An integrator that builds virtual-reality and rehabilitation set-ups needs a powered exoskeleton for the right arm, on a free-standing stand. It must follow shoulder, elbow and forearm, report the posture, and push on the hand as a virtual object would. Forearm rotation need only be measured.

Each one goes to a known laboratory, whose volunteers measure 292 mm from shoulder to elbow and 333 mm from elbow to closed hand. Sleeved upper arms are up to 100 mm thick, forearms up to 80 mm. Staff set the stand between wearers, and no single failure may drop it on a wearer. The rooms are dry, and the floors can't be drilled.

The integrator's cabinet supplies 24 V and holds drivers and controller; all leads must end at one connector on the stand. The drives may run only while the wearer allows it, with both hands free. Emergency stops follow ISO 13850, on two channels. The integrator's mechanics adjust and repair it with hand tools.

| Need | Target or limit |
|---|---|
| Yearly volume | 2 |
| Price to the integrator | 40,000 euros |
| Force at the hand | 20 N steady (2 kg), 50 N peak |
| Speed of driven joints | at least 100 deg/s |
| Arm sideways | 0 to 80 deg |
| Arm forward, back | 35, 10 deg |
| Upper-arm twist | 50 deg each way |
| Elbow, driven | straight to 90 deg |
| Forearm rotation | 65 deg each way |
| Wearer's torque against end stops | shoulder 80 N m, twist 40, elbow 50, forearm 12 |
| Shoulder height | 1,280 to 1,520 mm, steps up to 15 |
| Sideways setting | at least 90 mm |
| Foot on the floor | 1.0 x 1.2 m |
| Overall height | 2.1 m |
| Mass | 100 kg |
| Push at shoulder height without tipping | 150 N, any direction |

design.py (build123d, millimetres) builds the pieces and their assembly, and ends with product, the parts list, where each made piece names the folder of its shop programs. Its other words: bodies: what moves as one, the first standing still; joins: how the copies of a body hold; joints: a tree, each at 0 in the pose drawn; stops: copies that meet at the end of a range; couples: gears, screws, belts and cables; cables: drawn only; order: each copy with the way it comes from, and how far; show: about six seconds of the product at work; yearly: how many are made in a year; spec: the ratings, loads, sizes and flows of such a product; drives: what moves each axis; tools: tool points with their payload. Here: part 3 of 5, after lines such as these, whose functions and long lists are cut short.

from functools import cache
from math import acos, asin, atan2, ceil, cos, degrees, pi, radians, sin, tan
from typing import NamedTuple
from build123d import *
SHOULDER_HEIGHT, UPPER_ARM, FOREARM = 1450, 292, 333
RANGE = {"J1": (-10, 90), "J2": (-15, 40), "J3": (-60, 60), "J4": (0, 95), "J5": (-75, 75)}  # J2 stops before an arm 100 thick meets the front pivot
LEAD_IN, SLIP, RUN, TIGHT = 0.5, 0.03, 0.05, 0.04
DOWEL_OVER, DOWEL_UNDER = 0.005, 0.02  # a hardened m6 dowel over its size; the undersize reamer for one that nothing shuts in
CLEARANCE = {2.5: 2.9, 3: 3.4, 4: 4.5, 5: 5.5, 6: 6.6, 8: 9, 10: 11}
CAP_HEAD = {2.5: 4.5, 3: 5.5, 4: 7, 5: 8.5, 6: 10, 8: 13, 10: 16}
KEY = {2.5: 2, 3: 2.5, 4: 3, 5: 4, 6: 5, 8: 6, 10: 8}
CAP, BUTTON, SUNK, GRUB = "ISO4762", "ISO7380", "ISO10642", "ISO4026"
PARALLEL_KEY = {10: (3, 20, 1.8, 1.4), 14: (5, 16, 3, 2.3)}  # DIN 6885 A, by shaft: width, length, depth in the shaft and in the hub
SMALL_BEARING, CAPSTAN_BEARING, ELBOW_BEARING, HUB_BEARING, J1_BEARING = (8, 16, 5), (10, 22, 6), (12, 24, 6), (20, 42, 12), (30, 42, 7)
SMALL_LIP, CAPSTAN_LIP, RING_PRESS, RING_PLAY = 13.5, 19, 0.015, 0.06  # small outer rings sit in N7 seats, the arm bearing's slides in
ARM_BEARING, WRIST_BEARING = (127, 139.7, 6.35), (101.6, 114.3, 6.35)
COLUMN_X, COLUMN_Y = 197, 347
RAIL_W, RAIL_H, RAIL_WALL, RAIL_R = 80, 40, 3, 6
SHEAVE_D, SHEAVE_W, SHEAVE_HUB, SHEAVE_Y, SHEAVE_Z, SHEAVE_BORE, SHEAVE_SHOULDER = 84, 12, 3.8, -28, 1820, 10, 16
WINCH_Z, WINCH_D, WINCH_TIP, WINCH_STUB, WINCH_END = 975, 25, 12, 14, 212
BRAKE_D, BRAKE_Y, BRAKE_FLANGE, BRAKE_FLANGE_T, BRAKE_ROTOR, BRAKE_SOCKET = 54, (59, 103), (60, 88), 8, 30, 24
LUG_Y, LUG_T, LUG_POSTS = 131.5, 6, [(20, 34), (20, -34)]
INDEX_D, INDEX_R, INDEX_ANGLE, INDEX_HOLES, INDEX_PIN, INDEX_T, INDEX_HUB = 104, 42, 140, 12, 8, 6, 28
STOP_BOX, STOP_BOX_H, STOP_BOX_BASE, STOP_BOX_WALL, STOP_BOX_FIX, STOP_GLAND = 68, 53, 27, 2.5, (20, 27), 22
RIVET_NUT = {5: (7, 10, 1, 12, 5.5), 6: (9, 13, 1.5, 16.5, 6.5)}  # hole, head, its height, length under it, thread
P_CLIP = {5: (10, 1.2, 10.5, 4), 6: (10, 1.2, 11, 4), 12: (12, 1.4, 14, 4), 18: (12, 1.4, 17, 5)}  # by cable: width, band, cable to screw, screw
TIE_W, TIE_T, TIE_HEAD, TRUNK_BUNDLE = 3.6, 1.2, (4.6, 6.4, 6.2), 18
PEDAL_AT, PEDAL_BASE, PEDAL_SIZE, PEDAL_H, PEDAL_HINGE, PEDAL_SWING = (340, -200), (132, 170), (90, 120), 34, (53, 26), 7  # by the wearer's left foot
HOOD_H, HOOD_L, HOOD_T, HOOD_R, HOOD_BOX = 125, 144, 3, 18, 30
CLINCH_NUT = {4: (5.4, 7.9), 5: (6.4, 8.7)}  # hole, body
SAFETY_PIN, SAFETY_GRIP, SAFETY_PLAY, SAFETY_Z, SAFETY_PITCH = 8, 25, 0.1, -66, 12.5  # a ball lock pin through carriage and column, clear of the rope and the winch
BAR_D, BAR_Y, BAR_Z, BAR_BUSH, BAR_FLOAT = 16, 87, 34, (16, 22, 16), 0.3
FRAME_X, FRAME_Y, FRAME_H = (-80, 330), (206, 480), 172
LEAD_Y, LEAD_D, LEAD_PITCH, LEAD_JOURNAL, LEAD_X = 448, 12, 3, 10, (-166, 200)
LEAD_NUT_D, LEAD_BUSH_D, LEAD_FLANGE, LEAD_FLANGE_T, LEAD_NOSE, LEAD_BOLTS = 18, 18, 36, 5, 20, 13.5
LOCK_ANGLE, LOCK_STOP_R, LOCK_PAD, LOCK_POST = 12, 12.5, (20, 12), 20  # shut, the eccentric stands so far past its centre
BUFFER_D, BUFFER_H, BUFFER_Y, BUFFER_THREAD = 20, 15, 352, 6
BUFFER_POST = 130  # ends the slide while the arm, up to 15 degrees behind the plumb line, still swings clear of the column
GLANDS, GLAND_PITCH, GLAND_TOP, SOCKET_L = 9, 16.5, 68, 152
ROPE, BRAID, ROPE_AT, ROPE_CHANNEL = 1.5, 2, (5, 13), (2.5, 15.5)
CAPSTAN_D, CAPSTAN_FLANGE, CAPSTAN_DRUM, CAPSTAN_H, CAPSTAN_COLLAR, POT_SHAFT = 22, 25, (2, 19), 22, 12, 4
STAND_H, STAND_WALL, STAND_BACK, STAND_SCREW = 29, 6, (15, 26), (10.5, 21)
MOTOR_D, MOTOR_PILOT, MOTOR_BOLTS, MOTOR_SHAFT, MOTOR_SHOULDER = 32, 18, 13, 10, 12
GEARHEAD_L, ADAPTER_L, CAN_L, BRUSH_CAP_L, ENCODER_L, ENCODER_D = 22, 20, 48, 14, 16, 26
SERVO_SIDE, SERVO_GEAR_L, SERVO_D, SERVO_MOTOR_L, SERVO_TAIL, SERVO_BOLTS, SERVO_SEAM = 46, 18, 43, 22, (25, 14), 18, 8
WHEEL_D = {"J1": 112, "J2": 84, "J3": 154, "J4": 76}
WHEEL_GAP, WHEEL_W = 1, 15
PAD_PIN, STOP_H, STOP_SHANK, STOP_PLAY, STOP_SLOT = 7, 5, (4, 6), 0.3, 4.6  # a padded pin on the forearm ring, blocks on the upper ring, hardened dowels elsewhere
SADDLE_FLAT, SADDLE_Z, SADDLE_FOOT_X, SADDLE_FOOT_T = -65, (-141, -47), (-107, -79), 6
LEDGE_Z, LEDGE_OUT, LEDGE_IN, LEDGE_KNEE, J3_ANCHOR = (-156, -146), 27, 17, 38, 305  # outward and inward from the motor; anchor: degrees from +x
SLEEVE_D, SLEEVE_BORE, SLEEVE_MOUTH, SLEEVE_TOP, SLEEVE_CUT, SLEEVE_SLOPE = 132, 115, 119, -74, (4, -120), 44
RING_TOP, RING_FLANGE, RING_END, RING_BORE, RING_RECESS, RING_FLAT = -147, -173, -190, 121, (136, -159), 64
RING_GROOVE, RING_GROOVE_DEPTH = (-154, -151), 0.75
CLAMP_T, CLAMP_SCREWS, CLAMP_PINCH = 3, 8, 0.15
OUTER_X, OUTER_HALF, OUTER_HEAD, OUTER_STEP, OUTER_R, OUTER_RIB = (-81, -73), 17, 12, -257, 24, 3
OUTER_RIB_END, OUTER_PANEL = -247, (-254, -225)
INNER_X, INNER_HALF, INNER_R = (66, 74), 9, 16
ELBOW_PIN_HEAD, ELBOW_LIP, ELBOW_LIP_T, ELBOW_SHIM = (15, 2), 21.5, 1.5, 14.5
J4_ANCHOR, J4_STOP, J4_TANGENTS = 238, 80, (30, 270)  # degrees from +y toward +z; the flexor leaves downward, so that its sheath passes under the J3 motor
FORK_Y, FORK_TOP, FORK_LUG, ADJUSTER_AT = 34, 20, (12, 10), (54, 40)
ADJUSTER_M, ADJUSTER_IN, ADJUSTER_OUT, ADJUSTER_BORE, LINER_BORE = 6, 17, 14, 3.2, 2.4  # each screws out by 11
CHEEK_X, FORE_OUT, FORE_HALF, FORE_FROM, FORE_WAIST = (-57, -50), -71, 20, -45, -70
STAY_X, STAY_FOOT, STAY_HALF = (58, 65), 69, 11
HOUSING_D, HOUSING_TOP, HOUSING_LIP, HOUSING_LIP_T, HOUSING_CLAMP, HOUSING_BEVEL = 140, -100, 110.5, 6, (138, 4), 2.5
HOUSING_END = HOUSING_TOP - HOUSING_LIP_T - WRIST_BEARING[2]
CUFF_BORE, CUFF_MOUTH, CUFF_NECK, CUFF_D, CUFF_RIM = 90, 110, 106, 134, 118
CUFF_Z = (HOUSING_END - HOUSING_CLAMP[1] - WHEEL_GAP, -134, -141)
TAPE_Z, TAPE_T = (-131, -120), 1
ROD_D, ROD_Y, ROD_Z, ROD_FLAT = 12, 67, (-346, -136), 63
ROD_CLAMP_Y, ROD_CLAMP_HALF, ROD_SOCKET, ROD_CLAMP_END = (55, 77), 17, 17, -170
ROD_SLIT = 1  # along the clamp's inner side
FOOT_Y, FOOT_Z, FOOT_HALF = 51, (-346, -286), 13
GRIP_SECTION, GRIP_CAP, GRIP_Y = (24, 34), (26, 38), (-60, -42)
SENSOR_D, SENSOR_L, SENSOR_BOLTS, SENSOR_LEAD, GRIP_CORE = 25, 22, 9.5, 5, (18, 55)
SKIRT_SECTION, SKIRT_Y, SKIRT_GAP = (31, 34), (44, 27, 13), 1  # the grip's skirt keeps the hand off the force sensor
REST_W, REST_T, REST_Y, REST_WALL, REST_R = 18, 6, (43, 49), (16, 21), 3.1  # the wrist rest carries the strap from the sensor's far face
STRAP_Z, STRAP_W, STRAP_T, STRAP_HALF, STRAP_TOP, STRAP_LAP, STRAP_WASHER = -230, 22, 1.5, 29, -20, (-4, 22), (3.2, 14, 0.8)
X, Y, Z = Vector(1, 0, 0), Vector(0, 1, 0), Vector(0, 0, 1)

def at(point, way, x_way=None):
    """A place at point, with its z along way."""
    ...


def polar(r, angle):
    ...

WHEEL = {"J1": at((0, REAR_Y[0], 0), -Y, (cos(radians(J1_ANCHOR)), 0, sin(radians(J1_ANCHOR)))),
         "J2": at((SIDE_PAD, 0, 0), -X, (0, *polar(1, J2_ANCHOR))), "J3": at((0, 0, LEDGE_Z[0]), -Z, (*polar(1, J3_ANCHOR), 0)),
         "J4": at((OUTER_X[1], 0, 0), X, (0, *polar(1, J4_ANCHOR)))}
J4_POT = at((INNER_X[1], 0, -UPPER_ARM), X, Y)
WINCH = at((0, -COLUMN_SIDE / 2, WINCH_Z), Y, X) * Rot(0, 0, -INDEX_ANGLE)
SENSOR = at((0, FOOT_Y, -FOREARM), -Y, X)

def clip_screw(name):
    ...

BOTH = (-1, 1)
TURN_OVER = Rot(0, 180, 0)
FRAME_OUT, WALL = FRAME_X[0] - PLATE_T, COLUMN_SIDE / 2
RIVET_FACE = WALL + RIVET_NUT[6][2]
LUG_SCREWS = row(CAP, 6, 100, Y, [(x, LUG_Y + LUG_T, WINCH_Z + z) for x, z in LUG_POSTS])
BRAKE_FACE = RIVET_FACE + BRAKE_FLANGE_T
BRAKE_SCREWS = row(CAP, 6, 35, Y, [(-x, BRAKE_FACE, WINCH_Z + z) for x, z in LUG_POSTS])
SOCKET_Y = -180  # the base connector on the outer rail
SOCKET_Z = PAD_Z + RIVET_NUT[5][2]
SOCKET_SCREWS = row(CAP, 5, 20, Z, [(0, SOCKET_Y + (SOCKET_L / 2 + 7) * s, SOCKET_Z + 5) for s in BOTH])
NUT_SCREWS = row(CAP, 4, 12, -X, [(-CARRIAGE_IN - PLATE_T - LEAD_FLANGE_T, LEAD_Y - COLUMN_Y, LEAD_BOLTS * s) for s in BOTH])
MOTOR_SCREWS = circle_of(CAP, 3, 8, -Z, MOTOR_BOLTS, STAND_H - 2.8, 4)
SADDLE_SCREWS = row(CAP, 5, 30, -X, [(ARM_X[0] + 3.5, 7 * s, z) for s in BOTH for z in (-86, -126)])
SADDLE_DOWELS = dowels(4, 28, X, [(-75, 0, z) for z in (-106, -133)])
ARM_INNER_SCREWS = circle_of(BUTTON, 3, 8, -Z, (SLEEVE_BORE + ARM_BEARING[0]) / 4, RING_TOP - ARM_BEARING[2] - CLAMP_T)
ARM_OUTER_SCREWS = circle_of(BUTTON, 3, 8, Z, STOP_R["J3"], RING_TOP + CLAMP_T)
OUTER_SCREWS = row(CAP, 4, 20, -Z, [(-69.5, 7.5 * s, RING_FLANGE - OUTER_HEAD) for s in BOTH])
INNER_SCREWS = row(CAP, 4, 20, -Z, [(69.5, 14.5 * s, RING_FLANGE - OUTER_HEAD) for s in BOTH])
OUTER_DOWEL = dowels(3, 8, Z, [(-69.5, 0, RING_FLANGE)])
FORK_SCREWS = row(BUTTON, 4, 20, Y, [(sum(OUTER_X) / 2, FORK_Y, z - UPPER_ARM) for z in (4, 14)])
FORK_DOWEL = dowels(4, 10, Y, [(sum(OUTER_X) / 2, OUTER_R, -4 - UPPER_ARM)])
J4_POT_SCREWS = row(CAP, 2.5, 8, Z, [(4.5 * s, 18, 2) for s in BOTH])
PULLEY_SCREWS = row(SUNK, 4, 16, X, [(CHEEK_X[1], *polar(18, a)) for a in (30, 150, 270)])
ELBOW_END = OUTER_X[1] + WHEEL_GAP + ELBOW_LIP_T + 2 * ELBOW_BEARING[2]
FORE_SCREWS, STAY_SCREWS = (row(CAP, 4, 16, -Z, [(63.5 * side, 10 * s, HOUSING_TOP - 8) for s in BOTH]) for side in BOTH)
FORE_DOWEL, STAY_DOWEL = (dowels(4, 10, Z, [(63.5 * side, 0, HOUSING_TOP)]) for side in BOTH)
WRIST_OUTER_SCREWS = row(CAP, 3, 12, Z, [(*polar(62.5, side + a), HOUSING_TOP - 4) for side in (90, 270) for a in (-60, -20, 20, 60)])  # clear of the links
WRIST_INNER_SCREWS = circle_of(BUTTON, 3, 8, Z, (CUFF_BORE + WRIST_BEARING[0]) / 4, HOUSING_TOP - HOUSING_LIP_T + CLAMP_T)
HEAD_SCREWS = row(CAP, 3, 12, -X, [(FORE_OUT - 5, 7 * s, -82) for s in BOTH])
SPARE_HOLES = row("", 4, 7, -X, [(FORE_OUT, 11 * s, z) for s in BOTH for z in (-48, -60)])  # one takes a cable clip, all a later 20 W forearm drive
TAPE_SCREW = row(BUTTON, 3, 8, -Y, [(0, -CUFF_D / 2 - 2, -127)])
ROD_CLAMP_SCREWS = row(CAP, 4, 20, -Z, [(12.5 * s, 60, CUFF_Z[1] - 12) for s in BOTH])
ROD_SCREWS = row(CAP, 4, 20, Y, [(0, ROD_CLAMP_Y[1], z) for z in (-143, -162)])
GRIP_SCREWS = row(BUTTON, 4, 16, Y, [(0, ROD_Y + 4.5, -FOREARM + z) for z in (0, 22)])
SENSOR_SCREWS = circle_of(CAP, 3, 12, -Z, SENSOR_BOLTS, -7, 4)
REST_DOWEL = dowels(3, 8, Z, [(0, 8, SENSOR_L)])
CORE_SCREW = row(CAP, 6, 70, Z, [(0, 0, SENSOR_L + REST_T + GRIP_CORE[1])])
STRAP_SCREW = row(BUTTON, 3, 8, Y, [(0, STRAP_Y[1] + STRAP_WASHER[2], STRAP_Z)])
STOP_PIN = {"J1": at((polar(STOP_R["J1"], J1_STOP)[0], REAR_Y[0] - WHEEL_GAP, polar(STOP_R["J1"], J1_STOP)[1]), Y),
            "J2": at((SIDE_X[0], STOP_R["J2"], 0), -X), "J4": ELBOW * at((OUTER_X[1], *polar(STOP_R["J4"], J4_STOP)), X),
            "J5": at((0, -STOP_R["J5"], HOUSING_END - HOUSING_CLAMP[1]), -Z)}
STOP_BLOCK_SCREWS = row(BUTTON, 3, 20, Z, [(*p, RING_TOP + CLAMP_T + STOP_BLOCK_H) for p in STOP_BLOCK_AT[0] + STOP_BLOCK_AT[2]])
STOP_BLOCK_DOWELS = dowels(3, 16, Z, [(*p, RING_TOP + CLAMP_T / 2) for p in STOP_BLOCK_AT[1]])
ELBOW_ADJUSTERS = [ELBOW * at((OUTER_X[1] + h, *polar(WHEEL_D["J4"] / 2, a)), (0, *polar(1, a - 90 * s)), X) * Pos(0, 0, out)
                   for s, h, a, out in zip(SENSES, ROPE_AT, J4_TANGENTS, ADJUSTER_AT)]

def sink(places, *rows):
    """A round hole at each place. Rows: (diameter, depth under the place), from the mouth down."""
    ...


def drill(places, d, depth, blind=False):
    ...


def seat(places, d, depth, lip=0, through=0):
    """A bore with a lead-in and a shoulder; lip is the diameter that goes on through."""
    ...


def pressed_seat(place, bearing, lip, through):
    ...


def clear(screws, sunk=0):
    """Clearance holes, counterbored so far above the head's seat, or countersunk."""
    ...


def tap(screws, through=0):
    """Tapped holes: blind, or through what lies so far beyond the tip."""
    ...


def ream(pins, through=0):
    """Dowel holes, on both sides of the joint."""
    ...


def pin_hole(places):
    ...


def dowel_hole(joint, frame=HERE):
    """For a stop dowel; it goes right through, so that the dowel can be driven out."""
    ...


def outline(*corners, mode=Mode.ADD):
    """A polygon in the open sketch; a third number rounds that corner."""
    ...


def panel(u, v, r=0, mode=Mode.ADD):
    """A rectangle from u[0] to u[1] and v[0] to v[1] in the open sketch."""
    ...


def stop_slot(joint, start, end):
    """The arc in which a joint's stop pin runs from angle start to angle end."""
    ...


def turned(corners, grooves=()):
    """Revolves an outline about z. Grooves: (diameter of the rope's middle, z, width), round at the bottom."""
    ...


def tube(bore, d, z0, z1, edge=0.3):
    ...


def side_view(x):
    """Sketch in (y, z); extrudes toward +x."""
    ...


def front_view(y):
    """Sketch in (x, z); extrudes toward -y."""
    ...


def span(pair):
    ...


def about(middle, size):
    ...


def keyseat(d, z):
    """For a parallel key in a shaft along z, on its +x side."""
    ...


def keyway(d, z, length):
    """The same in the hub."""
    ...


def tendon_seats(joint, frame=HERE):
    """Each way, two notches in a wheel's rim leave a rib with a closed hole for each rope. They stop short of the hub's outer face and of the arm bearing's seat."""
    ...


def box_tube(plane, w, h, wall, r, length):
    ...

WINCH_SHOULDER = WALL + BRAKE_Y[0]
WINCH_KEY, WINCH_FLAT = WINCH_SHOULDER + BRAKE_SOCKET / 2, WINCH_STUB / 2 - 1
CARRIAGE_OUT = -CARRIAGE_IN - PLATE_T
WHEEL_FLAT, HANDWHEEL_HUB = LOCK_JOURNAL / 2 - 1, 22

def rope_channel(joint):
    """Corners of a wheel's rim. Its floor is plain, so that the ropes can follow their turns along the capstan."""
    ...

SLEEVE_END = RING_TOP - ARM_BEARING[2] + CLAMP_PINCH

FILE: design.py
SLEEVE = [(SLEEVE_BORE, SLEEVE_END, LEAD_IN), (ARM_BEARING[0], SLEEVE_END, LEAD_IN), (ARM_BEARING[0], RING_TOP), (SLEEVE_D, RING_TOP, 0.3), (SLEEVE_D, SLEEVE_TOP, LEAD_IN),
          (SLEEVE_MOUTH, SLEEVE_TOP, 1), (SLEEVE_MOUTH, RING_TOP + 9), (SLEEVE_BORE, RING_TOP + 5)]


def make_sleeve():
    x, z = SLEEVE_CUT
    with BuildPart() as sleeve:
        turned(SLEEVE)
        with BuildSketch(front_view(0)):  # cut away toward the armpit
            outline((x, z), (SLEEVE_D, z), (SLEEVE_D, z + 50), (x - 50 / tan(radians(SLEEVE_SLOPE)), z + 50))
        extrude(amount=SLEEVE_D, both=True, mode=Mode.SUBTRACT)
        with BuildSketch(side_view(SADDLE_FLAT)):
            panel(about(0, SLEEVE_D), (SADDLE_Z[0] - 0.5, 0))
        extrude(amount=-2, mode=Mode.SUBTRACT)
        tap(SADDLE_SCREWS, through=3)
        ream(SADDLE_DOWELS, through=3)
        tap(ARM_INNER_SCREWS)
    return sleeve.part


ARM_INNER_CLAMP = tube(SLEEVE_BORE, SLEEVE_D - 1, RING_TOP - ARM_BEARING[2] - CLAMP_T, RING_TOP - ARM_BEARING[2])
ARM_OUTER_CLAMP = tube(RING_RECESS[0], WHEEL_D["J3"], RING_TOP, RING_TOP + CLAMP_T)


def make_arm_inner_clamp():
    with BuildPart() as clamp:
        turned(ARM_INNER_CLAMP)
        clear(ARM_INNER_SCREWS)
    return clamp.part


def make_arm_outer_clamp():
    with BuildPart() as clamp:
        turned(ARM_OUTER_CLAMP)
        clear(ARM_OUTER_SCREWS)
        clear(STOP_BLOCK_SCREWS)
        ream(STOP_BLOCK_DOWELS)
    return clamp.part


RING_FACE, RING_SEAT = RING_TOP - CLAMP_PINCH, ARM_BEARING[1] + RING_PLAY  # the bearing stands proud, so that the clamp bears on it
RING_BAND = [(WHEEL_D["J3"] - 2 * RING_GROOVE_DEPTH * deep, RING_GROOVE[k]) for deep, k in ((0, 0), (1, 0), (1, 1), (0, 1))]
ARM_RING = [(RING_BORE, RING_END, 1), (SLEEVE_D, RING_END, 1.5), (SLEEVE_D, RING_FLANGE), (WHEEL_D["J3"], RING_FLANGE, LEAD_IN),
            *((d, LEDGE_Z[0] - z) for d, z in rope_channel("J3")[::-1]), *RING_BAND, (WHEEL_D["J3"], RING_FACE, LEAD_IN), (RING_SEAT, RING_FACE, 0.3),
            (RING_SEAT, RING_TOP - ARM_BEARING[2]), (RING_RECESS[0], RING_TOP - ARM_BEARING[2]), RING_RECESS, (RING_BORE, RING_RECESS[1], LEAD_IN)]


def make_arm_ring():
    with BuildPart() as ring:
        turned(ARM_RING)
        with BuildSketch(Plane.XY.offset(RING_FLANGE)):  # flats for the elbow links
            for s in BOTH:
                panel(about(s * (RING_FLAT + 5), 10), about(0, 50))
        extrude(amount=RING_END - RING_FLANGE, mode=Mode.SUBTRACT)
        tendon_seats("J3", WHEEL["J3"])
        for screws in (ARM_OUTER_SCREWS, STOP_BLOCK_SCREWS, OUTER_SCREWS, INNER_SCREWS):
            tap(screws)
        ream(OUTER_DOWEL)
        ream(STOP_BLOCK_DOWELS)
    return ring.part


# ================================================================ elbow
OUTER_PIVOT, INNER_PIVOT = at((OUTER_X[0], 0, -UPPER_ARM), -X), at((STAY_X[0], 0, 0), -X)


def make_outer_elbow_link():
    with BuildPart() as link:
        with BuildSketch(side_view(OUTER_X[0])):
            outline((-OUTER_HALF, RING_FLANGE), (-OUTER_HALF, OUTER_STEP, 10), (-OUTER_R, 18 - UPPER_ARM, 20), (-OUTER_R, -UPPER_ARM - OUTER_R, OUTER_R - 1), (OUTER_R, -UPPER_ARM - OUTER_R, 16),
                    (OUTER_R, 22 - UPPER_ARM, 8), (OUTER_HALF, OUTER_STEP, 10), (OUTER_HALF, RING_FLANGE))
        extrude(amount=span(OUTER_X))
        with BuildSketch(side_view(OUTER_X[1])):  # head and edge ribs
            panel(about(0, 2 * OUTER_HALF), (OUTER_RIB_END, RING_FLANGE))
        extrude(amount=-RING_FLAT - OUTER_X[1])
        with BuildSketch(side_view(OUTER_X[1] - 1)):
            panel(about(0, 2 * (OUTER_HALF - OUTER_RIB)), (OUTER_STEP - 2, RING_FLANGE - OUTER_HEAD), 3.2)
        extrude(amount=12, mode=Mode.SUBTRACT)
        with BuildSketch(side_view(OUTER_X[0])):  # lightening slots
            with Locations(*((6.5 * s, -206) for s in BOTH)):
                SlotOverall(30, 7, rotation=90)
        extrude(amount=span(OUTER_X), mode=Mode.SUBTRACT)
        with BuildSketch(side_view(OUTER_X[0])):  # sunk panel
            panel(about(0, 2 * (OUTER_HALF - OUTER_RIB)), OUTER_PANEL, 3.2)
        extrude(amount=1.5, mode=Mode.SUBTRACT)
        dowel_hole("J4")
        seat([OUTER_PIVOT], ELBOW_BEARING[0], span(OUTER_X))
        clear(OUTER_SCREWS)
        ream(OUTER_DOWEL)
        tap(FORK_SCREWS)
        ream(FORK_DOWEL)
    return link.part


INNER_SEAT = at((INNER_X[0], 0, -UPPER_ARM), -X)


def make_inner_elbow_link():
    under = RING_FLANGE - OUTER_HEAD
    with BuildPart() as link:
        with BuildSketch(side_view(INNER_X[0])):
            outline((-19, RING_FLANGE), (-19, under), (-INNER_HALF, under, 2), (-INNER_HALF, 28 - UPPER_ARM, 10), (-INNER_R, 12 - UPPER_ARM, 10), (-INNER_R, -UPPER_ARM - INNER_R, INNER_R - 1),
                    (INNER_R, -UPPER_ARM - INNER_R, INNER_R - 1), (INNER_R, 12 - UPPER_ARM, 10), (INNER_HALF, 28 - UPPER_ARM, 10), (INNER_HALF, under, 2), (19, under), (19, RING_FLANGE))
            with Locations((0, -225)):
                SlotOverall(56, 7, rotation=90, mode=Mode.SUBTRACT)
        extrude(amount=span(INNER_X))
        with BuildSketch(side_view(RING_FLAT)):
            panel((-19, 19), (under, RING_FLANGE))
        extrude(amount=INNER_X[0] - RING_FLAT)
        pressed_seat(INNER_SEAT, ELBOW_BEARING, ELBOW_LIP, span(INNER_X))
        clear(INNER_SCREWS)
        tap(J4_POT_SCREWS.on(J4_POT), through=3)
        tap(clip_screw("elbow"), through=3)
    return link.part


ELBOW_PIN_L = ELBOW_END - OUTER_X[0] - CLAMP_PINCH
ELBOW_PIN = [(6, -ELBOW_PIN_L, 0.3), (ELBOW_BEARING[0], -ELBOW_PIN_L, LEAD_IN), (ELBOW_BEARING[0], -span(OUTER_X)), (ELBOW_BEARING[0] + TIGHT, -span(OUTER_X)), (ELBOW_BEARING[0] + TIGHT, 0),
             (ELBOW_PIN_HEAD[0], 0), (ELBOW_PIN_HEAD[0], ELBOW_PIN_HEAD[1], LEAD_IN), (5, ELBOW_PIN_HEAD[1]), (5, -8), (6, -8)]


def make_elbow_pin():
    with BuildPart() as pin:
        turned(ELBOW_PIN)
    return pin.part


ELBOW_PULLEY = [(ELBOW_LIP, WHEEL_GAP), (WHEEL_D["J4"], WHEEL_GAP, LEAD_IN), (WHEEL_D["J4"], WHEEL_GAP + WHEEL_W, LEAD_IN), (ELBOW_BEARING[1], WHEEL_GAP + WHEEL_W, LEAD_IN),
                (ELBOW_BEARING[1], WHEEL_GAP + ELBOW_LIP_T), (ELBOW_LIP, WHEEL_GAP + ELBOW_LIP_T)]
ELBOW_GROOVES = [(WHEEL_D["J4"], z, BRAID + 0.2) for z in ROPE_AT]


def make_elbow_pulley():
    with BuildPart() as pulley:
        turned(ELBOW_PULLEY, ELBOW_GROOVES)
        tendon_seats("J4")
        with BuildSketch(Plane.XY.offset(WHEEL_GAP)):  # its first end is the hard stop against overextension
            stop_slot("J4", *((J4_STOP - J4_ANCHOR + end) % 360 for end in RANGE["J4"]))
        extrude(amount=STOP_SLOT, mode=Mode.SUBTRACT)
        tap(PULLEY_SCREWS.within(WHEEL["J4"]), through=7)
    return pulley.part


def fork_lug(adjuster):
    """Corners of the lug that holds an adjuster, in side view."""
    half, length = FORK_LUG[0] / 2, FORK_LUG[1]
    return [tuple((adjuster * Pos(0, *corner)).position)[1:] for corner in ((-half, -length), (-half, 0), (half, 0), (half, -length))]


def make_sheath_fork():
    flexor, extensor = lugs = [fork_lug(a) for a in ELBOW_ADJUSTERS]
    top = FORK_TOP - UPPER_ARM
    with BuildPart() as fork:
        with BuildSketch(side_view(OUTER_X[0])):
            outline((OUTER_R, top), (OUTER_R, extensor[2][1], 3), extensor[2], (*extensor[1], 4.2), *flexor[2::-1], (FORK_Y + 12, flexor[0][1], 4.2), (FORK_Y, -3 - UPPER_ARM, 4.2), (FORK_Y, top, 1))
        extrude(amount=span(OUTER_X))
        for lug, h in zip(lugs, ROPE_AT):
            with BuildSketch(side_view(OUTER_X[1])):
                outline(*lug)
            extrude(amount=h + FORK_LUG[0] / 2)
        drill(ELBOW_ADJUSTERS, ADJUSTER_M, FORK_LUG[1])
        clear(FORK_SCREWS)
        ream(FORK_DOWEL)
    return fork.part


# ================================================================ forearm
def make_outer_forearm_link():
    waist = about(FORE_WAIST, 7)
    with BuildPart() as link:
        with BuildSketch(side_view(FORE_OUT)) as shape:
            Circle(OUTER_R)
            panel(about(0, 2 * FORE_HALF), (HOUSING_TOP, 0))
            fillet(shape.vertices().filter_by_position(Axis.Y, -OUTER_R, -5), 10)
            with Locations(*(((FORE_HALF + 1) * s, FORE_WAIST) for s in BOTH)):
                Circle(6.5, mode=Mode.SUBTRACT)
        extrude(amount=CHEEK_X[1] - FORE_OUT)
        with BuildSketch(side_view(CHEEK_X[0])):  # room for the pulley and its knots
            Circle(-FORE_FROM)
        extrude(amount=FORE_OUT - CHEEK_X[0], mode=Mode.SUBTRACT)
        with BuildSketch(side_view(CHEEK_X[0])):  # spigot, which also holds the bearings' outer rings
            Circle((ELBOW_BEARING[1] - SLIP) / 2)
        extrude(amount=ELBOW_END - CHEEK_X[0])
        with BuildSketch(side_view(FORE_OUT)):
            panel(about(0, 3 * FORE_HALF), waist)
        extrude(amount=3, mode=Mode.SUBTRACT)
        with BuildSketch(side_view(CHEEK_X[1])):  # lightening pocket
            panel((-11, 11), (-82, FORE_FROM - 5), 4.5)
        extrude(amount=-9, mode=Mode.SUBTRACT)
        drill([at((CHEEK_X[1], 0, 0), X)], ELBOW_LIP - 0.5, 12)
        clear(PULLEY_SCREWS)
        for screws in (FORE_SCREWS, HEAD_SCREWS, SPARE_HOLES):
            tap(screws)
        ream(FORE_DOWEL)
    return link.part


def make_inner_forearm_link():
    with BuildPart() as link:
        with BuildSketch(side_view(STAY_X[0])):
            outline((-16, HOUSING_TOP), (16, HOUSING_TOP), (16, HOUSING_TOP + 16, 10), (STAY_HALF, HOUSING_TOP + 30, 20), (STAY_HALF, STAY_HALF + 1, STAY_HALF - 0.5),
                    (-STAY_HALF, STAY_HALF + 1, STAY_HALF - 0.5), (-STAY_HALF, HOUSING_TOP + 30, 20), (-16, HOUSING_TOP + 16, 10))
        extrude(amount=span(STAY_X))
        with BuildSketch(side_view(STAY_X[1])):
            panel((-16, 16), (HOUSING_TOP, HOUSING_TOP + 14))
        extrude(amount=STAY_FOOT - STAY_X[1])
        seat([INNER_PIVOT], ELBOW_BEARING[0], span(STAY_X))
        tap(STAY_SCREWS)
        tap(clip_screw("stay"), through=2)
        ream(STAY_DOWEL)
    return link.part


FOREARM_HOUSING = [(WRIST_BEARING[1], HOUSING_END + CLAMP_PINCH, 0.3), (HOUSING_D, HOUSING_END + CLAMP_PINCH, LEAD_IN), (HOUSING_D, HOUSING_TOP, HOUSING_BEVEL), (HOUSING_LIP, HOUSING_TOP, LEAD_IN),
                   (HOUSING_LIP, HOUSING_TOP - HOUSING_LIP_T), (WRIST_BEARING[1], HOUSING_TOP - HOUSING_LIP_T)]


def make_forearm_housing():
    with BuildPart() as housing:
        turned(FOREARM_HOUSING)
        for screws in (WRIST_OUTER_SCREWS, FORE_SCREWS, STAY_SCREWS):
            clear(screws, sunk=6)
        ream(FORE_DOWEL, through=8)
        ream(STAY_DOWEL, through=8)
        pin_hole([STOP_PIN["J5"]])
    return housing.part


FOREARM_OUTER_CLAMP = tube(HOUSING_LIP, HOUSING_CLAMP[0], HOUSING_END - HOUSING_CLAMP[1], HOUSING_END)
FOREARM_INNER_CLAMP = tube(CUFF_BORE, CUFF_NECK - 0.5, HOUSING_TOP - HOUSING_LIP_T, HOUSING_TOP - HOUSING_LIP_T + CLAMP_T)


def make_forearm_outer_clamp():
    with BuildPart() as clamp:
        turned(FOREARM_OUTER_CLAMP)
        tap(WRIST_OUTER_SCREWS, through=1)
        pin_hole([STOP_PIN["J5"]])
    return clamp.part


def make_forearm_inner_clamp():
    with BuildPart() as clamp:
        turned(FOREARM_INNER_CLAMP)
        clear(WRIST_INNER_SCREWS)
    return clamp.part

CUFF_TOP, TAPE_D = HOUSING_TOP - HOUSING_LIP_T - CLAMP_PINCH, CUFF_D - 2 * TAPE_T
CUFF = [(CUFF_MOUTH, CUFF_Z[2], 1), (CUFF_RIM, CUFF_Z[2], LEAD_IN), (CUFF_RIM, CUFF_Z[1]), (CUFF_D, CUFF_Z[1], LEAD_IN), (CUFF_D, TAPE_Z[0]), (TAPE_D, TAPE_Z[0]), (TAPE_D, TAPE_Z[1]), (CUFF_D, TAPE_Z[1]),
        (CUFF_D, CUFF_Z[0], LEAD_IN), (CUFF_NECK, CUFF_Z[0]), (CUFF_NECK, HOUSING_END), (WRIST_BEARING[0], HOUSING_END), (WRIST_BEARING[0], CUFF_TOP, LEAD_IN), (CUFF_BORE, CUFF_TOP, LEAD_IN),
        (CUFF_BORE, -119), (CUFF_MOUTH, -123)]


def make_cuff():
    with BuildPart() as cuff:
        turned(CUFF)
        with BuildSketch(Plane.XY.offset(CUFF_Z[0])):
            stop_slot("J5", 270 + RANGE["J5"][0], 270 + RANGE["J5"][1])
        extrude(amount=-STOP_SLOT, mode=Mode.SUBTRACT)
        with BuildSketch(Plane.XY.offset(CUFF_Z[1])):  # notch that locates the rod clamp
            panel(about(0, 2 * ROD_CLAMP_HALF), (CUFF_BORE / 2, CUFF_D))
        extrude(amount=CUFF_Z[2] - CUFF_Z[1], mode=Mode.SUBTRACT)
        tap(WRIST_INNER_SCREWS)
        tap(ROD_CLAMP_SCREWS)
        tap(TAPE_SCREW, through=8)
    return cuff.part


def make_rod_clamp(slit=True):
    """It is slit from end to end, so that the two screws through the rod draw it shut on the rod."""
    with BuildPart() as clamp:
        with BuildSketch(Plane.XY.offset(CUFF_Z[1])):
            panel(about(0, 2 * (ROD_CLAMP_HALF - RUN)), ROD_CLAMP_Y, 2)
        extrude(amount=ROD_CLAMP_SCREWS.places[0].position.Z - CUFF_Z[1])
        with BuildSketch(Plane.XY.offset(CUFF_Z[1])):  # slimmer beyond its screws
            panel(about(0, ROD_SOCKET), ROD_CLAMP_Y)
        extrude(amount=ROD_CLAMP_END - CUFF_Z[1])
        seat([at((0, ROD_Y, ROD_CLAMP_END), -Z)], ROD_D, CUFF_Z[1] - ROD_CLAMP_END)
        clear(ROD_CLAMP_SCREWS)
        tap(ROD_SCREWS, through=3)
        drill(ROD_SCREWS.places, CLEARANCE[4], ROD_CLAMP_Y[1] - ROD_Y)
        if slit:
            with BuildSketch(Plane.XY.offset(CUFF_Z[1])):
                panel((0, ROD_CLAMP_HALF), about(ROD_Y, ROD_SLIT))
            extrude(amount=ROD_CLAMP_END - CUFF_Z[1], mode=Mode.SUBTRACT)
    return clamp.part


def make_rod():
    with BuildPart() as rod:
        with BuildSketch(Plane.XY.offset(ROD_Z[0])):
            with Locations((0, ROD_Y)):
                Circle((ROD_D - SLIP) / 2)
        extrude(amount=span(ROD_Z))
        with BuildSketch(front_view(ROD_FLAT)):  # for the grip's foot
            panel(about(0, ROD_D), FOOT_Z)
        extrude(amount=3, mode=Mode.SUBTRACT)
        clear(ROD_SCREWS)
        clear(GRIP_SCREWS, sunk=4)
    return rod.part


def make_grip_foot():
    with BuildPart() as foot:
        with BuildSketch(side_view(0)):
            outline((ROD_FLAT + 2, FOOT_Z[0]), (ROD_FLAT + 2, FOOT_Z[1]), (ROD_FLAT - 3, FOOT_Z[1], 2), (FOOT_Y, GRIP_SECTION[1] / 2 - FOREARM + 3, 10), (FOOT_Y, FOOT_Z[0], 0.5))
        extrude(amount=FOOT_HALF, both=True)
        with BuildSketch(front_view(ROD_FLAT)):  # straddles the rod
            panel(about(0, ROD_D), FOOT_Z)
        extrude(amount=-2, mode=Mode.SUBTRACT)
        tap(GRIP_SCREWS, through=5)
        clear(SENSOR_SCREWS.on(SENSOR), sunk=8)
    return foot.part


REST_FLANGE = (FOOT_Y - SENSOR_L - REST_T, FOOT_Y - SENSOR_L)


def make_wrist_rest():
    """Clamped and dowelled between the force sensor and the grip's core, it stands clear of foot and rod: what the strap pulls goes through the sensor."""
    near, far, tip = -FOREARM - REST_W / 2, [z - FOREARM for z in REST_WALL], STRAP_Z + STRAP_W / 2 + REST_R
    with BuildPart() as rest:
        with BuildSketch(side_view(-REST_W / 2)):
            outline((REST_FLANGE[1], near), (REST_FLANGE[0], near), (REST_FLANGE[0], far[1], 4), (REST_Y[0], far[1], REST_R), (REST_Y[0], tip, REST_R),
                    (REST_Y[1], tip, 1), (REST_Y[1], far[0], REST_T), (REST_FLANGE[1], far[0], REST_R))
        extrude(amount=REST_W)
        clear(CORE_SCREW.on(SENSOR))
        ream(REST_DOWEL.on(SENSOR), through=2)
        tap(STRAP_SCREW, through=1)
    return rest.part


def make_grip():
    """A shell, glued over the core that is screwed on to the force sensor. Like the wrist rest, it stands clear of the foot, so that all of the hand's force is measured."""
    with BuildPart() as grip:
        for y, section, r in ((SKIRT_Y[1], SKIRT_SECTION, 15), (SKIRT_Y[2], GRIP_SECTION, 10)):
            with BuildSketch(front_view(y)):
                with Locations((0, -FOREARM)):
                    RectangleRounded(*section, r)
        loft()
        ends = grip.faces().sort_by(Axis.Y)
        extrude(ends[-1], amount=SKIRT_Y[0] - SKIRT_Y[1], dir=Y)
        extrude(ends[0], amount=SKIRT_Y[2] - GRIP_Y[1], dir=-Y)
        with BuildSketch(front_view(GRIP_Y[1])):
            with Locations((0, -FOREARM)):
                RectangleRounded(*GRIP_CAP, 4)
        extrude(amount=span(GRIP_Y))
        fillet(grip.faces().sort_by(Axis.Y)[0].edges(), 2)
        room, bore = SENSOR_D + 2 * SKIRT_GAP, GRIP_CORE[0] + 0.4
        sink([SENSOR * TURN_OVER], (room, 0), (room, SENSOR_L), (bore, SENSOR_L), (bore, SENSOR_L + REST_T + GRIP_CORE[1] + 8))
        with BuildSketch(front_view(SKIRT_Y[0])):  # for the wrist rest
            panel(about(0, REST_W + 0.6), (-FOREARM - REST_W / 2 - 0.3, REST_WALL[1] - FOREARM))
        extrude(amount=SKIRT_Y[0] - REST_FLANGE[0], mode=Mode.SUBTRACT)
    return grip.part


# ================================================================ bought parts
def revolved(corners):
    with BuildPart() as part:
        turned(corners)
    return part.part


@cache
def fastener(kind, d, length):
    """A socket screw under its head, or a dowel from its lower end."""
    if kind == "ISO2338":
        return revolved(tube(0, d, 0, length, d / 10))
    tip = [(0, -length), (d, -length, min(0.12 * d, 0.6))]
    top = {CAP: d, BUTTON: 0.55 * d}.get(kind, 0)
    dome = 1.75 * d if d > 5 else 1.9 * d
    head = {CAP: [(d, 0), (CAP_HEAD[d], 0), (CAP_HEAD[d], d, d / 10)], BUTTON: [(d, 0), (dome, 0), (dome, 0.15 * top), (0.88 * dome, 0.48 * top), (0.68 * dome, 0.8 * top), (0.45 * dome, top)],
            SUNK: [(d, -0.62 * d), (2.24 * d, 0)], GRUB: [(d, 0)]}[kind]
    with BuildPart() as screw:
        turned([*tip, *head, (0, top)])
        with BuildSketch(Plane.XY.offset(top)):
            RegularPolygon({CAP: KEY[d], GRUB: d / 2}.get(kind, 0.62 * d) / 2, 6, major_radius=False)
        extrude(amount=-0.45 * d, mode=Mode.SUBTRACT)
    return screw.part


def hardened_dowel(d, length):
    return revolved(tube(0, d + DOWEL_OVER, 0, length, d / 10))


def bearing_ring(size, outer):
    bore, outside, width = size
    section = (outside - bore) / 2
    return revolved(tube(outside - 1.2 * section + 0.1, outside, 0, width, 0.2) if outer else tube(bore, bore + 0.8 * section - 0.1, 0, width, 0.2))


def flanged_bush(bore, outside, length):
    flange = (outside - bore) / 2
    return revolved([(bore, flange - length, 0.3), (outside, flange - length, 0.3), (outside, 0), (outside + 2 * flange, 0), (outside + 2 * flange, flange, 0.3), (bore, flange, 0.3)])


def hexagon(flats, d, length):
    """A thin nut, or a spacer."""
    with BuildPart() as nut:
        with BuildSketch():
            RegularPolygon(flats / 2, 6, major_radius=False)
            Circle(d / 2, mode=Mode.SUBTRACT)
        extrude(amount=length)
    return nut.part


def parallel_key(d):
    """On the +x side of a shaft along z."""
    width, length, depth, _ = PARALLEL_KEY[d]
    with BuildPart() as key:
        with BuildSketch(side_view(d / 2 - depth)):
            SlotOverall(length, width, rotation=90)
        extrude(amount=width)
    return key.part


LEVELLING_FOOT_M = 12  # thread diameter, M
LEVELLING_FOOT_PITCH = 1.75  # thread pitch
LEVELLING_FOOT_STUD = 50  # length of thread above the hexagon
LEVELLING_FOOT_D = 50  # base diameter
LEVELLING_FOOT_H = 28  # height from the floor to the hexagon's top
LEVELLING_FOOT_RIM = 4  # height of the base's rim
LEVELLING_FOOT_AF = 17  # hexagon for the spanner, across flats
LEVELLING_FOOT_HEX = 7  # height of the hexagon
LEVELLING_FOOT_BALL = 16  # ball diameter
LEVELLING_FOOT_PAD = 0  # thickness of the rubber pad under the base, 0 for none


def make_levelling_foot_stud():
    ball = LEVELLING_FOOT_PAD + 3 + LEVELLING_FOOT_BALL / 2 - LEVELLING_FOOT_H
    with BuildPart() as stud:
        Cylinder(LEVELLING_FOOT_M / 2, LEVELLING_FOOT_STUD, align=(Align.CENTER, Align.CENTER, Align.MIN))
        chamfer(stud.edges().sort_by(Axis.Z)[-1], LEVELLING_FOOT_PITCH * 0.6)
        with BuildSketch():
            RegularPolygon(LEVELLING_FOOT_AF / 2, 6, major_radius=False)
        extrude(amount=-LEVELLING_FOOT_HEX)
        with Locations((0, 0, ball)):
            Sphere(LEVELLING_FOOT_BALL / 2)
            Cylinder(LEVELLING_FOOT_BALL * 0.29, -LEVELLING_FOOT_HEX - ball, align=(Align.CENTER, Align.CENTER, Align.MIN))
    return stud.part


def make_levelling_foot_base():
    floor = -LEVELLING_FOOT_H
    ball = floor + LEVELLING_FOOT_PAD + 3 + LEVELLING_FOOT_BALL / 2
    top = ball + LEVELLING_FOOT_BALL * 0.24  # the socket closes over the ball and holds it
    with BuildPart() as base:
        with BuildSketch(Plane.XZ):
            with BuildLine():
                Polyline((0, floor + LEVELLING_FOOT_PAD), (LEVELLING_FOOT_D / 2, floor + LEVELLING_FOOT_PAD), (LEVELLING_FOOT_D / 2, floor + LEVELLING_FOOT_PAD + LEVELLING_FOOT_RIM), (LEVELLING_FOOT_BALL * 0.85, top - LEVELLING_FOOT_BALL * 0.2), (LEVELLING_FOOT_BALL * 0.72, top), (0, top), close=True)
            make_face()
        revolve(axis=Axis.Z)
        fillet(base.edges().filter_by(GeomType.CIRCLE).group_by(SortBy.RADIUS)[-1].sort_by(Axis.Z)[-1], LEVELLING_FOOT_RIM * 0.4)
        if LEVELLING_FOOT_PAD:  # the rubber pad, set in a little from the rim
            with Locations((0, 0, floor)):
                Cylinder(LEVELLING_FOOT_D / 2 - 1, LEVELLING_FOOT_PAD, align=(Align.CENTER, Align.CENTER, Align.MIN))
        with Locations((0, 0, ball)):
            Sphere(LEVELLING_FOOT_BALL / 2 + 0.1, mode=Mode.SUBTRACT)
    return base.part


def make_tube_plug():
    with BuildPart() as plug:
        with BuildSketch():
            RectangleRounded(RAIL_W, RAIL_H, RAIL_R)
        extrude(amount=4)
        box_tube(Plane.XY.offset(-14), RAIL_W - 2 * RAIL_WALL + TIGHT, RAIL_H - 2 * RAIL_WALL + TIGHT, 2, RAIL_R - RAIL_WALL, 14)
    return plug.part


def make_base_connector():
    with BuildPart() as box:
        with BuildSketch():
            RectangleRounded(44, SOCKET_L + 28, 6)
        extrude(amount=5)
        with BuildSketch():
            RectangleRounded(44, SOCKET_L, 4)
        extrude(amount=56)
        with BuildSketch():  # glands
            with GridLocations(0, GLAND_PITCH, 1, GLANDS):
                Circle(7)
        extrude(amount=GLAND_TOP)
        with Locations((-22, 0, 30)):  # the socket for the cabinet's plug
            Box(10, 96, 32)
        clear(SOCKET_SCREWS.within(Pos(0, SOCKET_Y, SOCKET_Z)))
    return box.part


def make_stop_box():
    """Screwed on from inside, on a 40 x 54 pattern."""
    with BuildPart() as box:
        with BuildSketch():
            RectangleRounded(STOP_BOX, STOP_BOX, 5)
        extrude(amount=STOP_BOX_BASE)
        with BuildSketch(Plane.XY.offset(STOP_BOX_WALL)):
            RectangleRounded(STOP_BOX - 2 * STOP_BOX_WALL, STOP_BOX - 2 * STOP_BOX_WALL, 3.75)
        extrude(amount=STOP_BOX_BASE, mode=Mode.SUBTRACT)
        with GridLocations(2 * STOP_BOX_FIX[0], 2 * STOP_BOX_FIX[1], 2, 2):
            Hole(CLEARANCE[4] / 2)
        with BuildSketch(Plane.XZ.offset(STOP_BOX / 2)):  # its M20 gland, drawn in one with it
            with Locations((0, STOP_BOX_BASE / 2)):
                RegularPolygon(12, 6, major_radius=False)
        extrude(amount=STOP_GLAND)
        drill([at((0, -STOP_BOX / 2 - STOP_GLAND, STOP_BOX_BASE / 2), -Y)], 6, STOP_GLAND + 2 * STOP_BOX_WALL)
    return box.part


def make_stop_lid():
    with BuildPart() as lid:
        with BuildSketch(Plane.XY.offset(STOP_BOX_BASE)):
            RectangleRounded(STOP_BOX, STOP_BOX, 5)
        extrude(amount=STOP_BOX_H - STOP_BOX_BASE)
        fillet(lid.edges().group_by(Axis.Z)[-1], 2)
    return lid.part


def rivet_nut(d):
    """As set in its hole."""
    hole, head, high, length, threaded = RIVET_NUT[d]
    return revolved([(d, -length), (hole, -length, 0.4), (hole, 0), (head, 0), (head, high), (d + 0.6, high), (d + 0.6, threaded - length), (d, threaded - length)])


def clinch_nut(d):
    hole, body = CLINCH_NUT[d]
    return revolved([(d, -0.9), (hole, -0.9), (hole, 0), (body, 0), (body, 2), (d, 2)])


def cable_clip(d):
    width, band, reach, screw = P_CLIP[d]
    with BuildPart() as clip:
        with BuildSketch(Plane.XZ):
            panel((0, reach + screw + 1), (0, 2 * band))
            with Locations((0, d / 2 + band)):
                Circle(d / 2 + band)
                Circle(d / 2, mode=Mode.SUBTRACT)
        extrude(amount=width / 2, both=True)
        drill([Pos(reach, 0, 2 * band)], screw + 0.4, 2 * band)
    return clip.part


def cable_tie(length, width, tail=0):
    """Drawn closed round a bundle."""
    with BuildPart() as tie:
        with BuildSketch():
            RectangleRounded(length + 2 * TIE_T, width + 2 * TIE_T, width / 2 + TIE_T - 0.1)
            RectangleRounded(length, width, width / 2 - 0.1, mode=Mode.SUBTRACT)
            panel(about((length + TIE_HEAD[0]) / 2, TIE_T), (-TIE_HEAD[1] / 2 - tail, 0))
        extrude(amount=TIE_W / 2, both=True)
        with Locations(((length + TIE_HEAD[0]) / 2, 0)):
            Box(*TIE_HEAD)
    return tie.part


def make_pedal_base():
    """The foot comes from -y, under the hood; the cable leaves at +y."""
    up, (width, length), (y, z) = (Align.CENTER, Align.CENTER, Align.MIN), PEDAL_SIZE, PEDAL_HINGE
    with BuildPart() as base:
        Box(*PEDAL_BASE, HOOD_T, align=up)
        fillet(base.edges().filter_by(Axis.Z), 6)
        with BuildSketch(Plane.XZ):  # hood
            for t, mode in ((0, Mode.ADD), (HOOD_T, Mode.SUBTRACT)):
                half = PEDAL_BASE[0] / 2 - t
                outline((-half, t), (half, t), (half, HOOD_H - t, HOOD_R - t), (-half, HOOD_H - t, HOOD_R - t), mode=mode)
        extrude(amount=HOOD_L / 2, both=True)
        with BuildSketch(Plane.XY.offset(HOOD_H)):  # the mushroom's contact box
            RectangleRounded(STOP_BOX, STOP_BOX, 5)
        extrude(amount=HOOD_BOX)
        with Locations((0, 1)):  # the switches' housing
            Box(width - 7, length - 8, PEDAL_H - 18, align=up)
        with Locations((0, y)):
            Box(width - 16, 7, z + 3.2, align=up)
        with Locations(at((0, y, z), X)):  # the treadle's pin
            Cylinder(2, width - 1)
        with Locations(at((0, y, 10), Y)):  # gland
            Cylinder(6, 15, align=up)
    return base.part


def make_pedal_treadle():
    up, (width, length) = (Align.CENTER, Align.CENTER, Align.MIN), PEDAL_SIZE
    with BuildPart() as treadle:
        with Locations((0, 0, PEDAL_H - 15)):
            Box(width, length, 14, align=up)
            fillet(treadle.edges().filter_by(Axis.Z), 5)
            fillet(treadle.edges().group_by(Axis.Z)[-1], 2)
            with Locations((0, 2.5)):  # hollow below, open at the back
                Box(width - 5, length, 11, align=up, mode=Mode.SUBTRACT)
        with Locations((0, -length / 8, PEDAL_H - 1.5)), GridLocations(0, length / 12, 1, 7):  # ribs
            Box(width - 14, 2.5, 1.5, align=up)
        drill([at((width / 2, *PEDAL_HINGE), X)], 4.2, width)
    return treadle.part


def make_stop_mushroom():
    return revolved([(0, STOP_BOX_H), (29.5, STOP_BOX_H), (29.5, 64, 1), (18, 64), (18, 73), (40, 73, 1), (40, 83), (32, 90), (0, 92)])


def make_sheave_bolt():
    return revolved([(0, -13), (8, -13, 0.6), (8, 0), (SHEAVE_BORE - RUN, 0), (SHEAVE_BORE - RUN, SHEAVE_SHOULDER), (16, SHEAVE_SHOULDER), (16, SHEAVE_SHOULDER + 7, 0.6), (0, SHEAVE_SHOULDER + 7)])


def make_rope_terminal():
    return revolved([(0, -12), (6, -12, 0.6), (6, 0), (9, 0), (9, 5), (5.5, 7), (5.5, 30, 1), (0, 30)])


def make_brake_housing():
    """The load screws the friction discs inside against a ratchet, so that the winch stands wherever the handwheel is let go, and is wound down against them."""
    with BuildPart() as housing:
        with BuildSketch(front_view(BRAKE_FACE)):
            with Locations((0, WINCH_Z)):
                RectangleRounded(*BRAKE_FLANGE, 8)
        extrude(amount=BRAKE_FLANGE_T)
        with Locations(WINCH):
            turned([(0, WALL + BRAKE_FACE), (BRAKE_D, WALL + BRAKE_FACE), (BRAKE_D, WALL + BRAKE_Y[1], 2), (0, WALL + BRAKE_Y[1])])
        depth = BRAKE_Y[1] - RIVET_FACE
        sink([at((0, RIVET_FACE, WINCH_Z), -Y)], (42, 0), (42, 2.4), (BRAKE_ROTOR + 0.1, 2.4), (BRAKE_ROTOR + 0.1, depth - 4), (WINCH_STUB + 0.1, depth - 4), (WINCH_STUB + 0.1, depth))
        clear(BRAKE_SCREWS)
        clear(LUG_SCREWS)
    return housing.part


def make_brake_rotor():
    end, tip = WALL + BRAKE_Y[1] - 4.2, WALL + WINCH_END
    with BuildPart() as rotor:
        turned([(0, WINCH_SHOULDER + BRAKE_SOCKET), (WINCH_STUB, WINCH_SHOULDER + BRAKE_SOCKET), (WINCH_STUB, WINCH_SHOULDER, LEAD_IN), (BRAKE_ROTOR, WINCH_SHOULDER), (BRAKE_ROTOR, end),
                (WINCH_STUB - SLIP, end), (WINCH_STUB - SLIP, tip, 1), (0, tip)])
        keyway(WINCH_STUB, WINCH_SHOULDER, BRAKE_SOCKET)
        with BuildSketch(side_view(WINCH_FLAT)):  # for the set screws of index disc and handwheel
            panel(about(0, WINCH_D), (WALL + LUG_Y + 13, tip + 1))
        extrude(amount=2, mode=Mode.SUBTRACT)
    return rotor.part


def make_lock_pin():
    return revolved([(0, -15.5), (INDEX_PIN, -15.5, 1), (INDEX_PIN, 7 + INDEX_T), (13, 7 + INDEX_T), (13, 22), (20, 26), (20, 33, 2), (0, 33)])


def make_safety_pin():
    with BuildPart() as pin:
        turned([(0, -SAFETY_GRIP - SAFETY_PIN), (SAFETY_PIN, -SAFETY_GRIP - SAFETY_PIN, 1.2), (SAFETY_PIN, 0), (12, 0), (12, 2.5), (SAFETY_PIN, 2.5), (SAFETY_PIN, 21.5, 0.6), (0, 21.5)])
        with BuildSketch(Plane.XY.offset(2.5)):  # T handle
            SlotOverall(40, 15)
        extrude(amount=15)
    return pin.part


def handwheel(d, rim, bore, hub_d, hub_l, crank):
    """Three dished spokes, a handle at angle crank, and a tapped hole for the set screw on +x."""
    r, level = (d - rim) / 2, hub_l + 2
    with BuildPart() as wheel:
        turned(tube(0, hub_d, 0, hub_l, 1))
        with BuildSketch(Plane.XZ):
            with Locations((r, level)):
                RectangleRounded(rim, rim, 0.42 * rim)
        revolve(axis=Axis.Z)
        for angle in (60, 180, 300):
            with BuildSketch(Plane.XZ.rotated((0, 0, angle))):
                outline((hub_d / 2 - 3, hub_l - 11), (r, level - rim / 4), (r, level + rim / 4), (hub_d / 2 - 3, hub_l - 3))
            extrude(amount=0.3 * rim, both=True)
        with Locations((*polar(r, crank), level)):
            turned([(0, 0), (0.6 * rim, 0), (0.6 * rim, 0.7 * rim), (1.15 * rim, 1.2 * rim), (1.15 * rim, 0.45 * d, 2), (0, 0.45 * d)])
        drill([Pos(0, 0, hub_l)], bore, hub_l)
        drill([at((hub_d / 2, 0, 8), X)], 5, hub_d / 2)
    return wheel.part


def make_lead_screw():
    end = FRAME_X[0] - LEAD_X[0]
    with BuildPart() as screw:
        turned([(0, FRAME_X[0] - LEAD_X[1]), (LEAD_D, FRAME_X[0] - LEAD_X[1], 1.5), (LEAD_D, -4.4), (LEAD_BUSH_D, -4.4), (LEAD_BUSH_D, -0.4), (LEAD_JOURNAL - RUN, -0.4), (LEAD_JOURNAL - RUN, end, LEAD_IN), (0, end)])
        with BuildSketch(side_view(WHEEL_FLAT)):
            panel(about(0, LEAD_D), (end - HANDWHEEL_HUB + 2, end + 1))
        extrude(amount=2, mode=Mode.SUBTRACT)
    return screw.part


LEAD_NUT = at((CARRIAGE_OUT, LEAD_Y - COLUMN_Y, 0), -X, Z)


def make_lead_nut():
    with BuildPart() as nut:
        turned([(LEAD_D, -20), (LEAD_NUT_D - SLIP, -20, LEAD_IN), (LEAD_NUT_D - SLIP, 0), (LEAD_FLANGE, 0), (LEAD_FLANGE, LEAD_FLANGE_T), (LEAD_D, LEAD_FLANGE_T)])
        clear(NUT_SCREWS.within(LEAD_NUT))
    return nut.part


def make_shaft_collar():
    with BuildPart() as collar:
        turned(tube(LEAD_JOURNAL, 20, 0, 10))
        drill([at((10, 0, 5), X)], 5, 10)
    return collar.part


BAR_L = span(FRAME_X) + 6


def make_guide_bar():
    return revolved([(8, 0), (BAR_D - SLIP, 0, LEAD_IN), (BAR_D - SLIP, BAR_L, LEAD_IN), (8, BAR_L), (8, BAR_L - 20), (0, BAR_L - 20), (0, 20), (8, 20)])


def make_buffer():
    return revolved([(6, 0), (BUFFER_D, 0), (BUFFER_D, BUFFER_H, 1.5), (0, BUFFER_H), (0, BUFFER_THREAD), (6, BUFFER_THREAD)])


def make_buffer_post():
    with BuildPart() as post:
        add(hexagon(13, 6, BUFFER_POST))
        turned([(0, 12), (6, 12), (6, BUFFER_POST + BUFFER_THREAD - 0.5, 0.6), (0, BUFFER_POST + BUFFER_THREAD - 0.5)])
    return post.part


def make_lock_pad():
    d, height = LOCK_PAD
    return revolved([(0, -LOCK_POST - 10), (6, -LOCK_POST - 10, 0.6), (6, 0), (d, 0), (d, height, 1.5), (0, height)])


def motor_front(length):
    """Pilot, shaft bore and four M3 on a 26 circle: the face that both kinds of drive share."""
    with Locations((0, 0, -1)):
        Cylinder((MOTOR_PILOT - SLIP) / 2, 2)
    drill([at((0, 0, -2), -Z)], MOTOR_SHOULDER + 0.1, length + 2)
    drill([Pos(0, 0, -MOTOR_SCREWS.places[0].position.Z) * p for p in MOTOR_SCREWS.places], 3, 7)


def make_gearhead():
    with BuildPart() as head:
        turned([(0, 0), (MOTOR_D, 0, 0.4), (MOTOR_D, 7), (MOTOR_D - 1, 7), (MOTOR_D - 1, 7.6), (MOTOR_D, 7.6), (MOTOR_D, GEARHEAD_L, 0.4), (0, GEARHEAD_L)])
        motor_front(8)
    return head.part


ADAPTER_END = GEARHEAD_L + ADAPTER_L
CAN_END = ADAPTER_END + CAN_L
BRUSH_CAP_END = CAN_END + BRUSH_CAP_L
MOTOR_END = BRUSH_CAP_END + ENCODER_L
SERVO_END = SERVO_GEAR_L + SERVO_MOTOR_L + SERVO_TAIL[1]


def make_motor_adapter():
    return revolved(tube(0, MOTOR_D, GEARHEAD_L, ADAPTER_END, 0.6))


def make_motor_can():
    return revolved(tube(0, MOTOR_D - 1, ADAPTER_END, CAN_END, 0.6))


def make_brush_cap():
    return revolved([(0, CAN_END), (MOTOR_D - 1, CAN_END, 0.4), (MOTOR_D - 1, BRUSH_CAP_END, 2), (0, BRUSH_CAP_END)])


def make_encoder():
    with BuildPart() as encoder:
        turned([(0, BRUSH_CAP_END), (ENCODER_D, BRUSH_CAP_END), (ENCODER_D, MOTOR_END, 1.5), (0, MOTOR_END)])
        with Locations((0, ENCODER_D / 2 + 3, BRUSH_CAP_END + 9)):  # keyed socket, open toward the gearhead
            Box(14, 13, 7)
    return encoder.part


def make_motor_plug():
    with BuildPart() as plug:
        with Locations((0, ENCODER_D / 2 + 6.5, BRUSH_CAP_END)):
            Box(13, 6, 11)
        chamfer(plug.faces().sort_by(Axis.Z)[0].edges(), 1)
    return plug.part


def make_motor_shaft():
    shoulder, tip = CAPSTAN_H - STAND_H, -STAND_H - CAPSTAN_BEARING[2]
    with BuildPart() as shaft:
        turned([(0, tip + 8), (POT_SHAFT, tip + 8), (POT_SHAFT, tip), (MOTOR_SHAFT, tip, LEAD_IN), (MOTOR_SHAFT, shoulder), (MOTOR_SHOULDER, shoulder), (MOTOR_SHOULDER, 8), (0, 8)])
        keyseat(MOTOR_SHAFT, shoulder - CAPSTAN_H / 2)
    return shaft.part
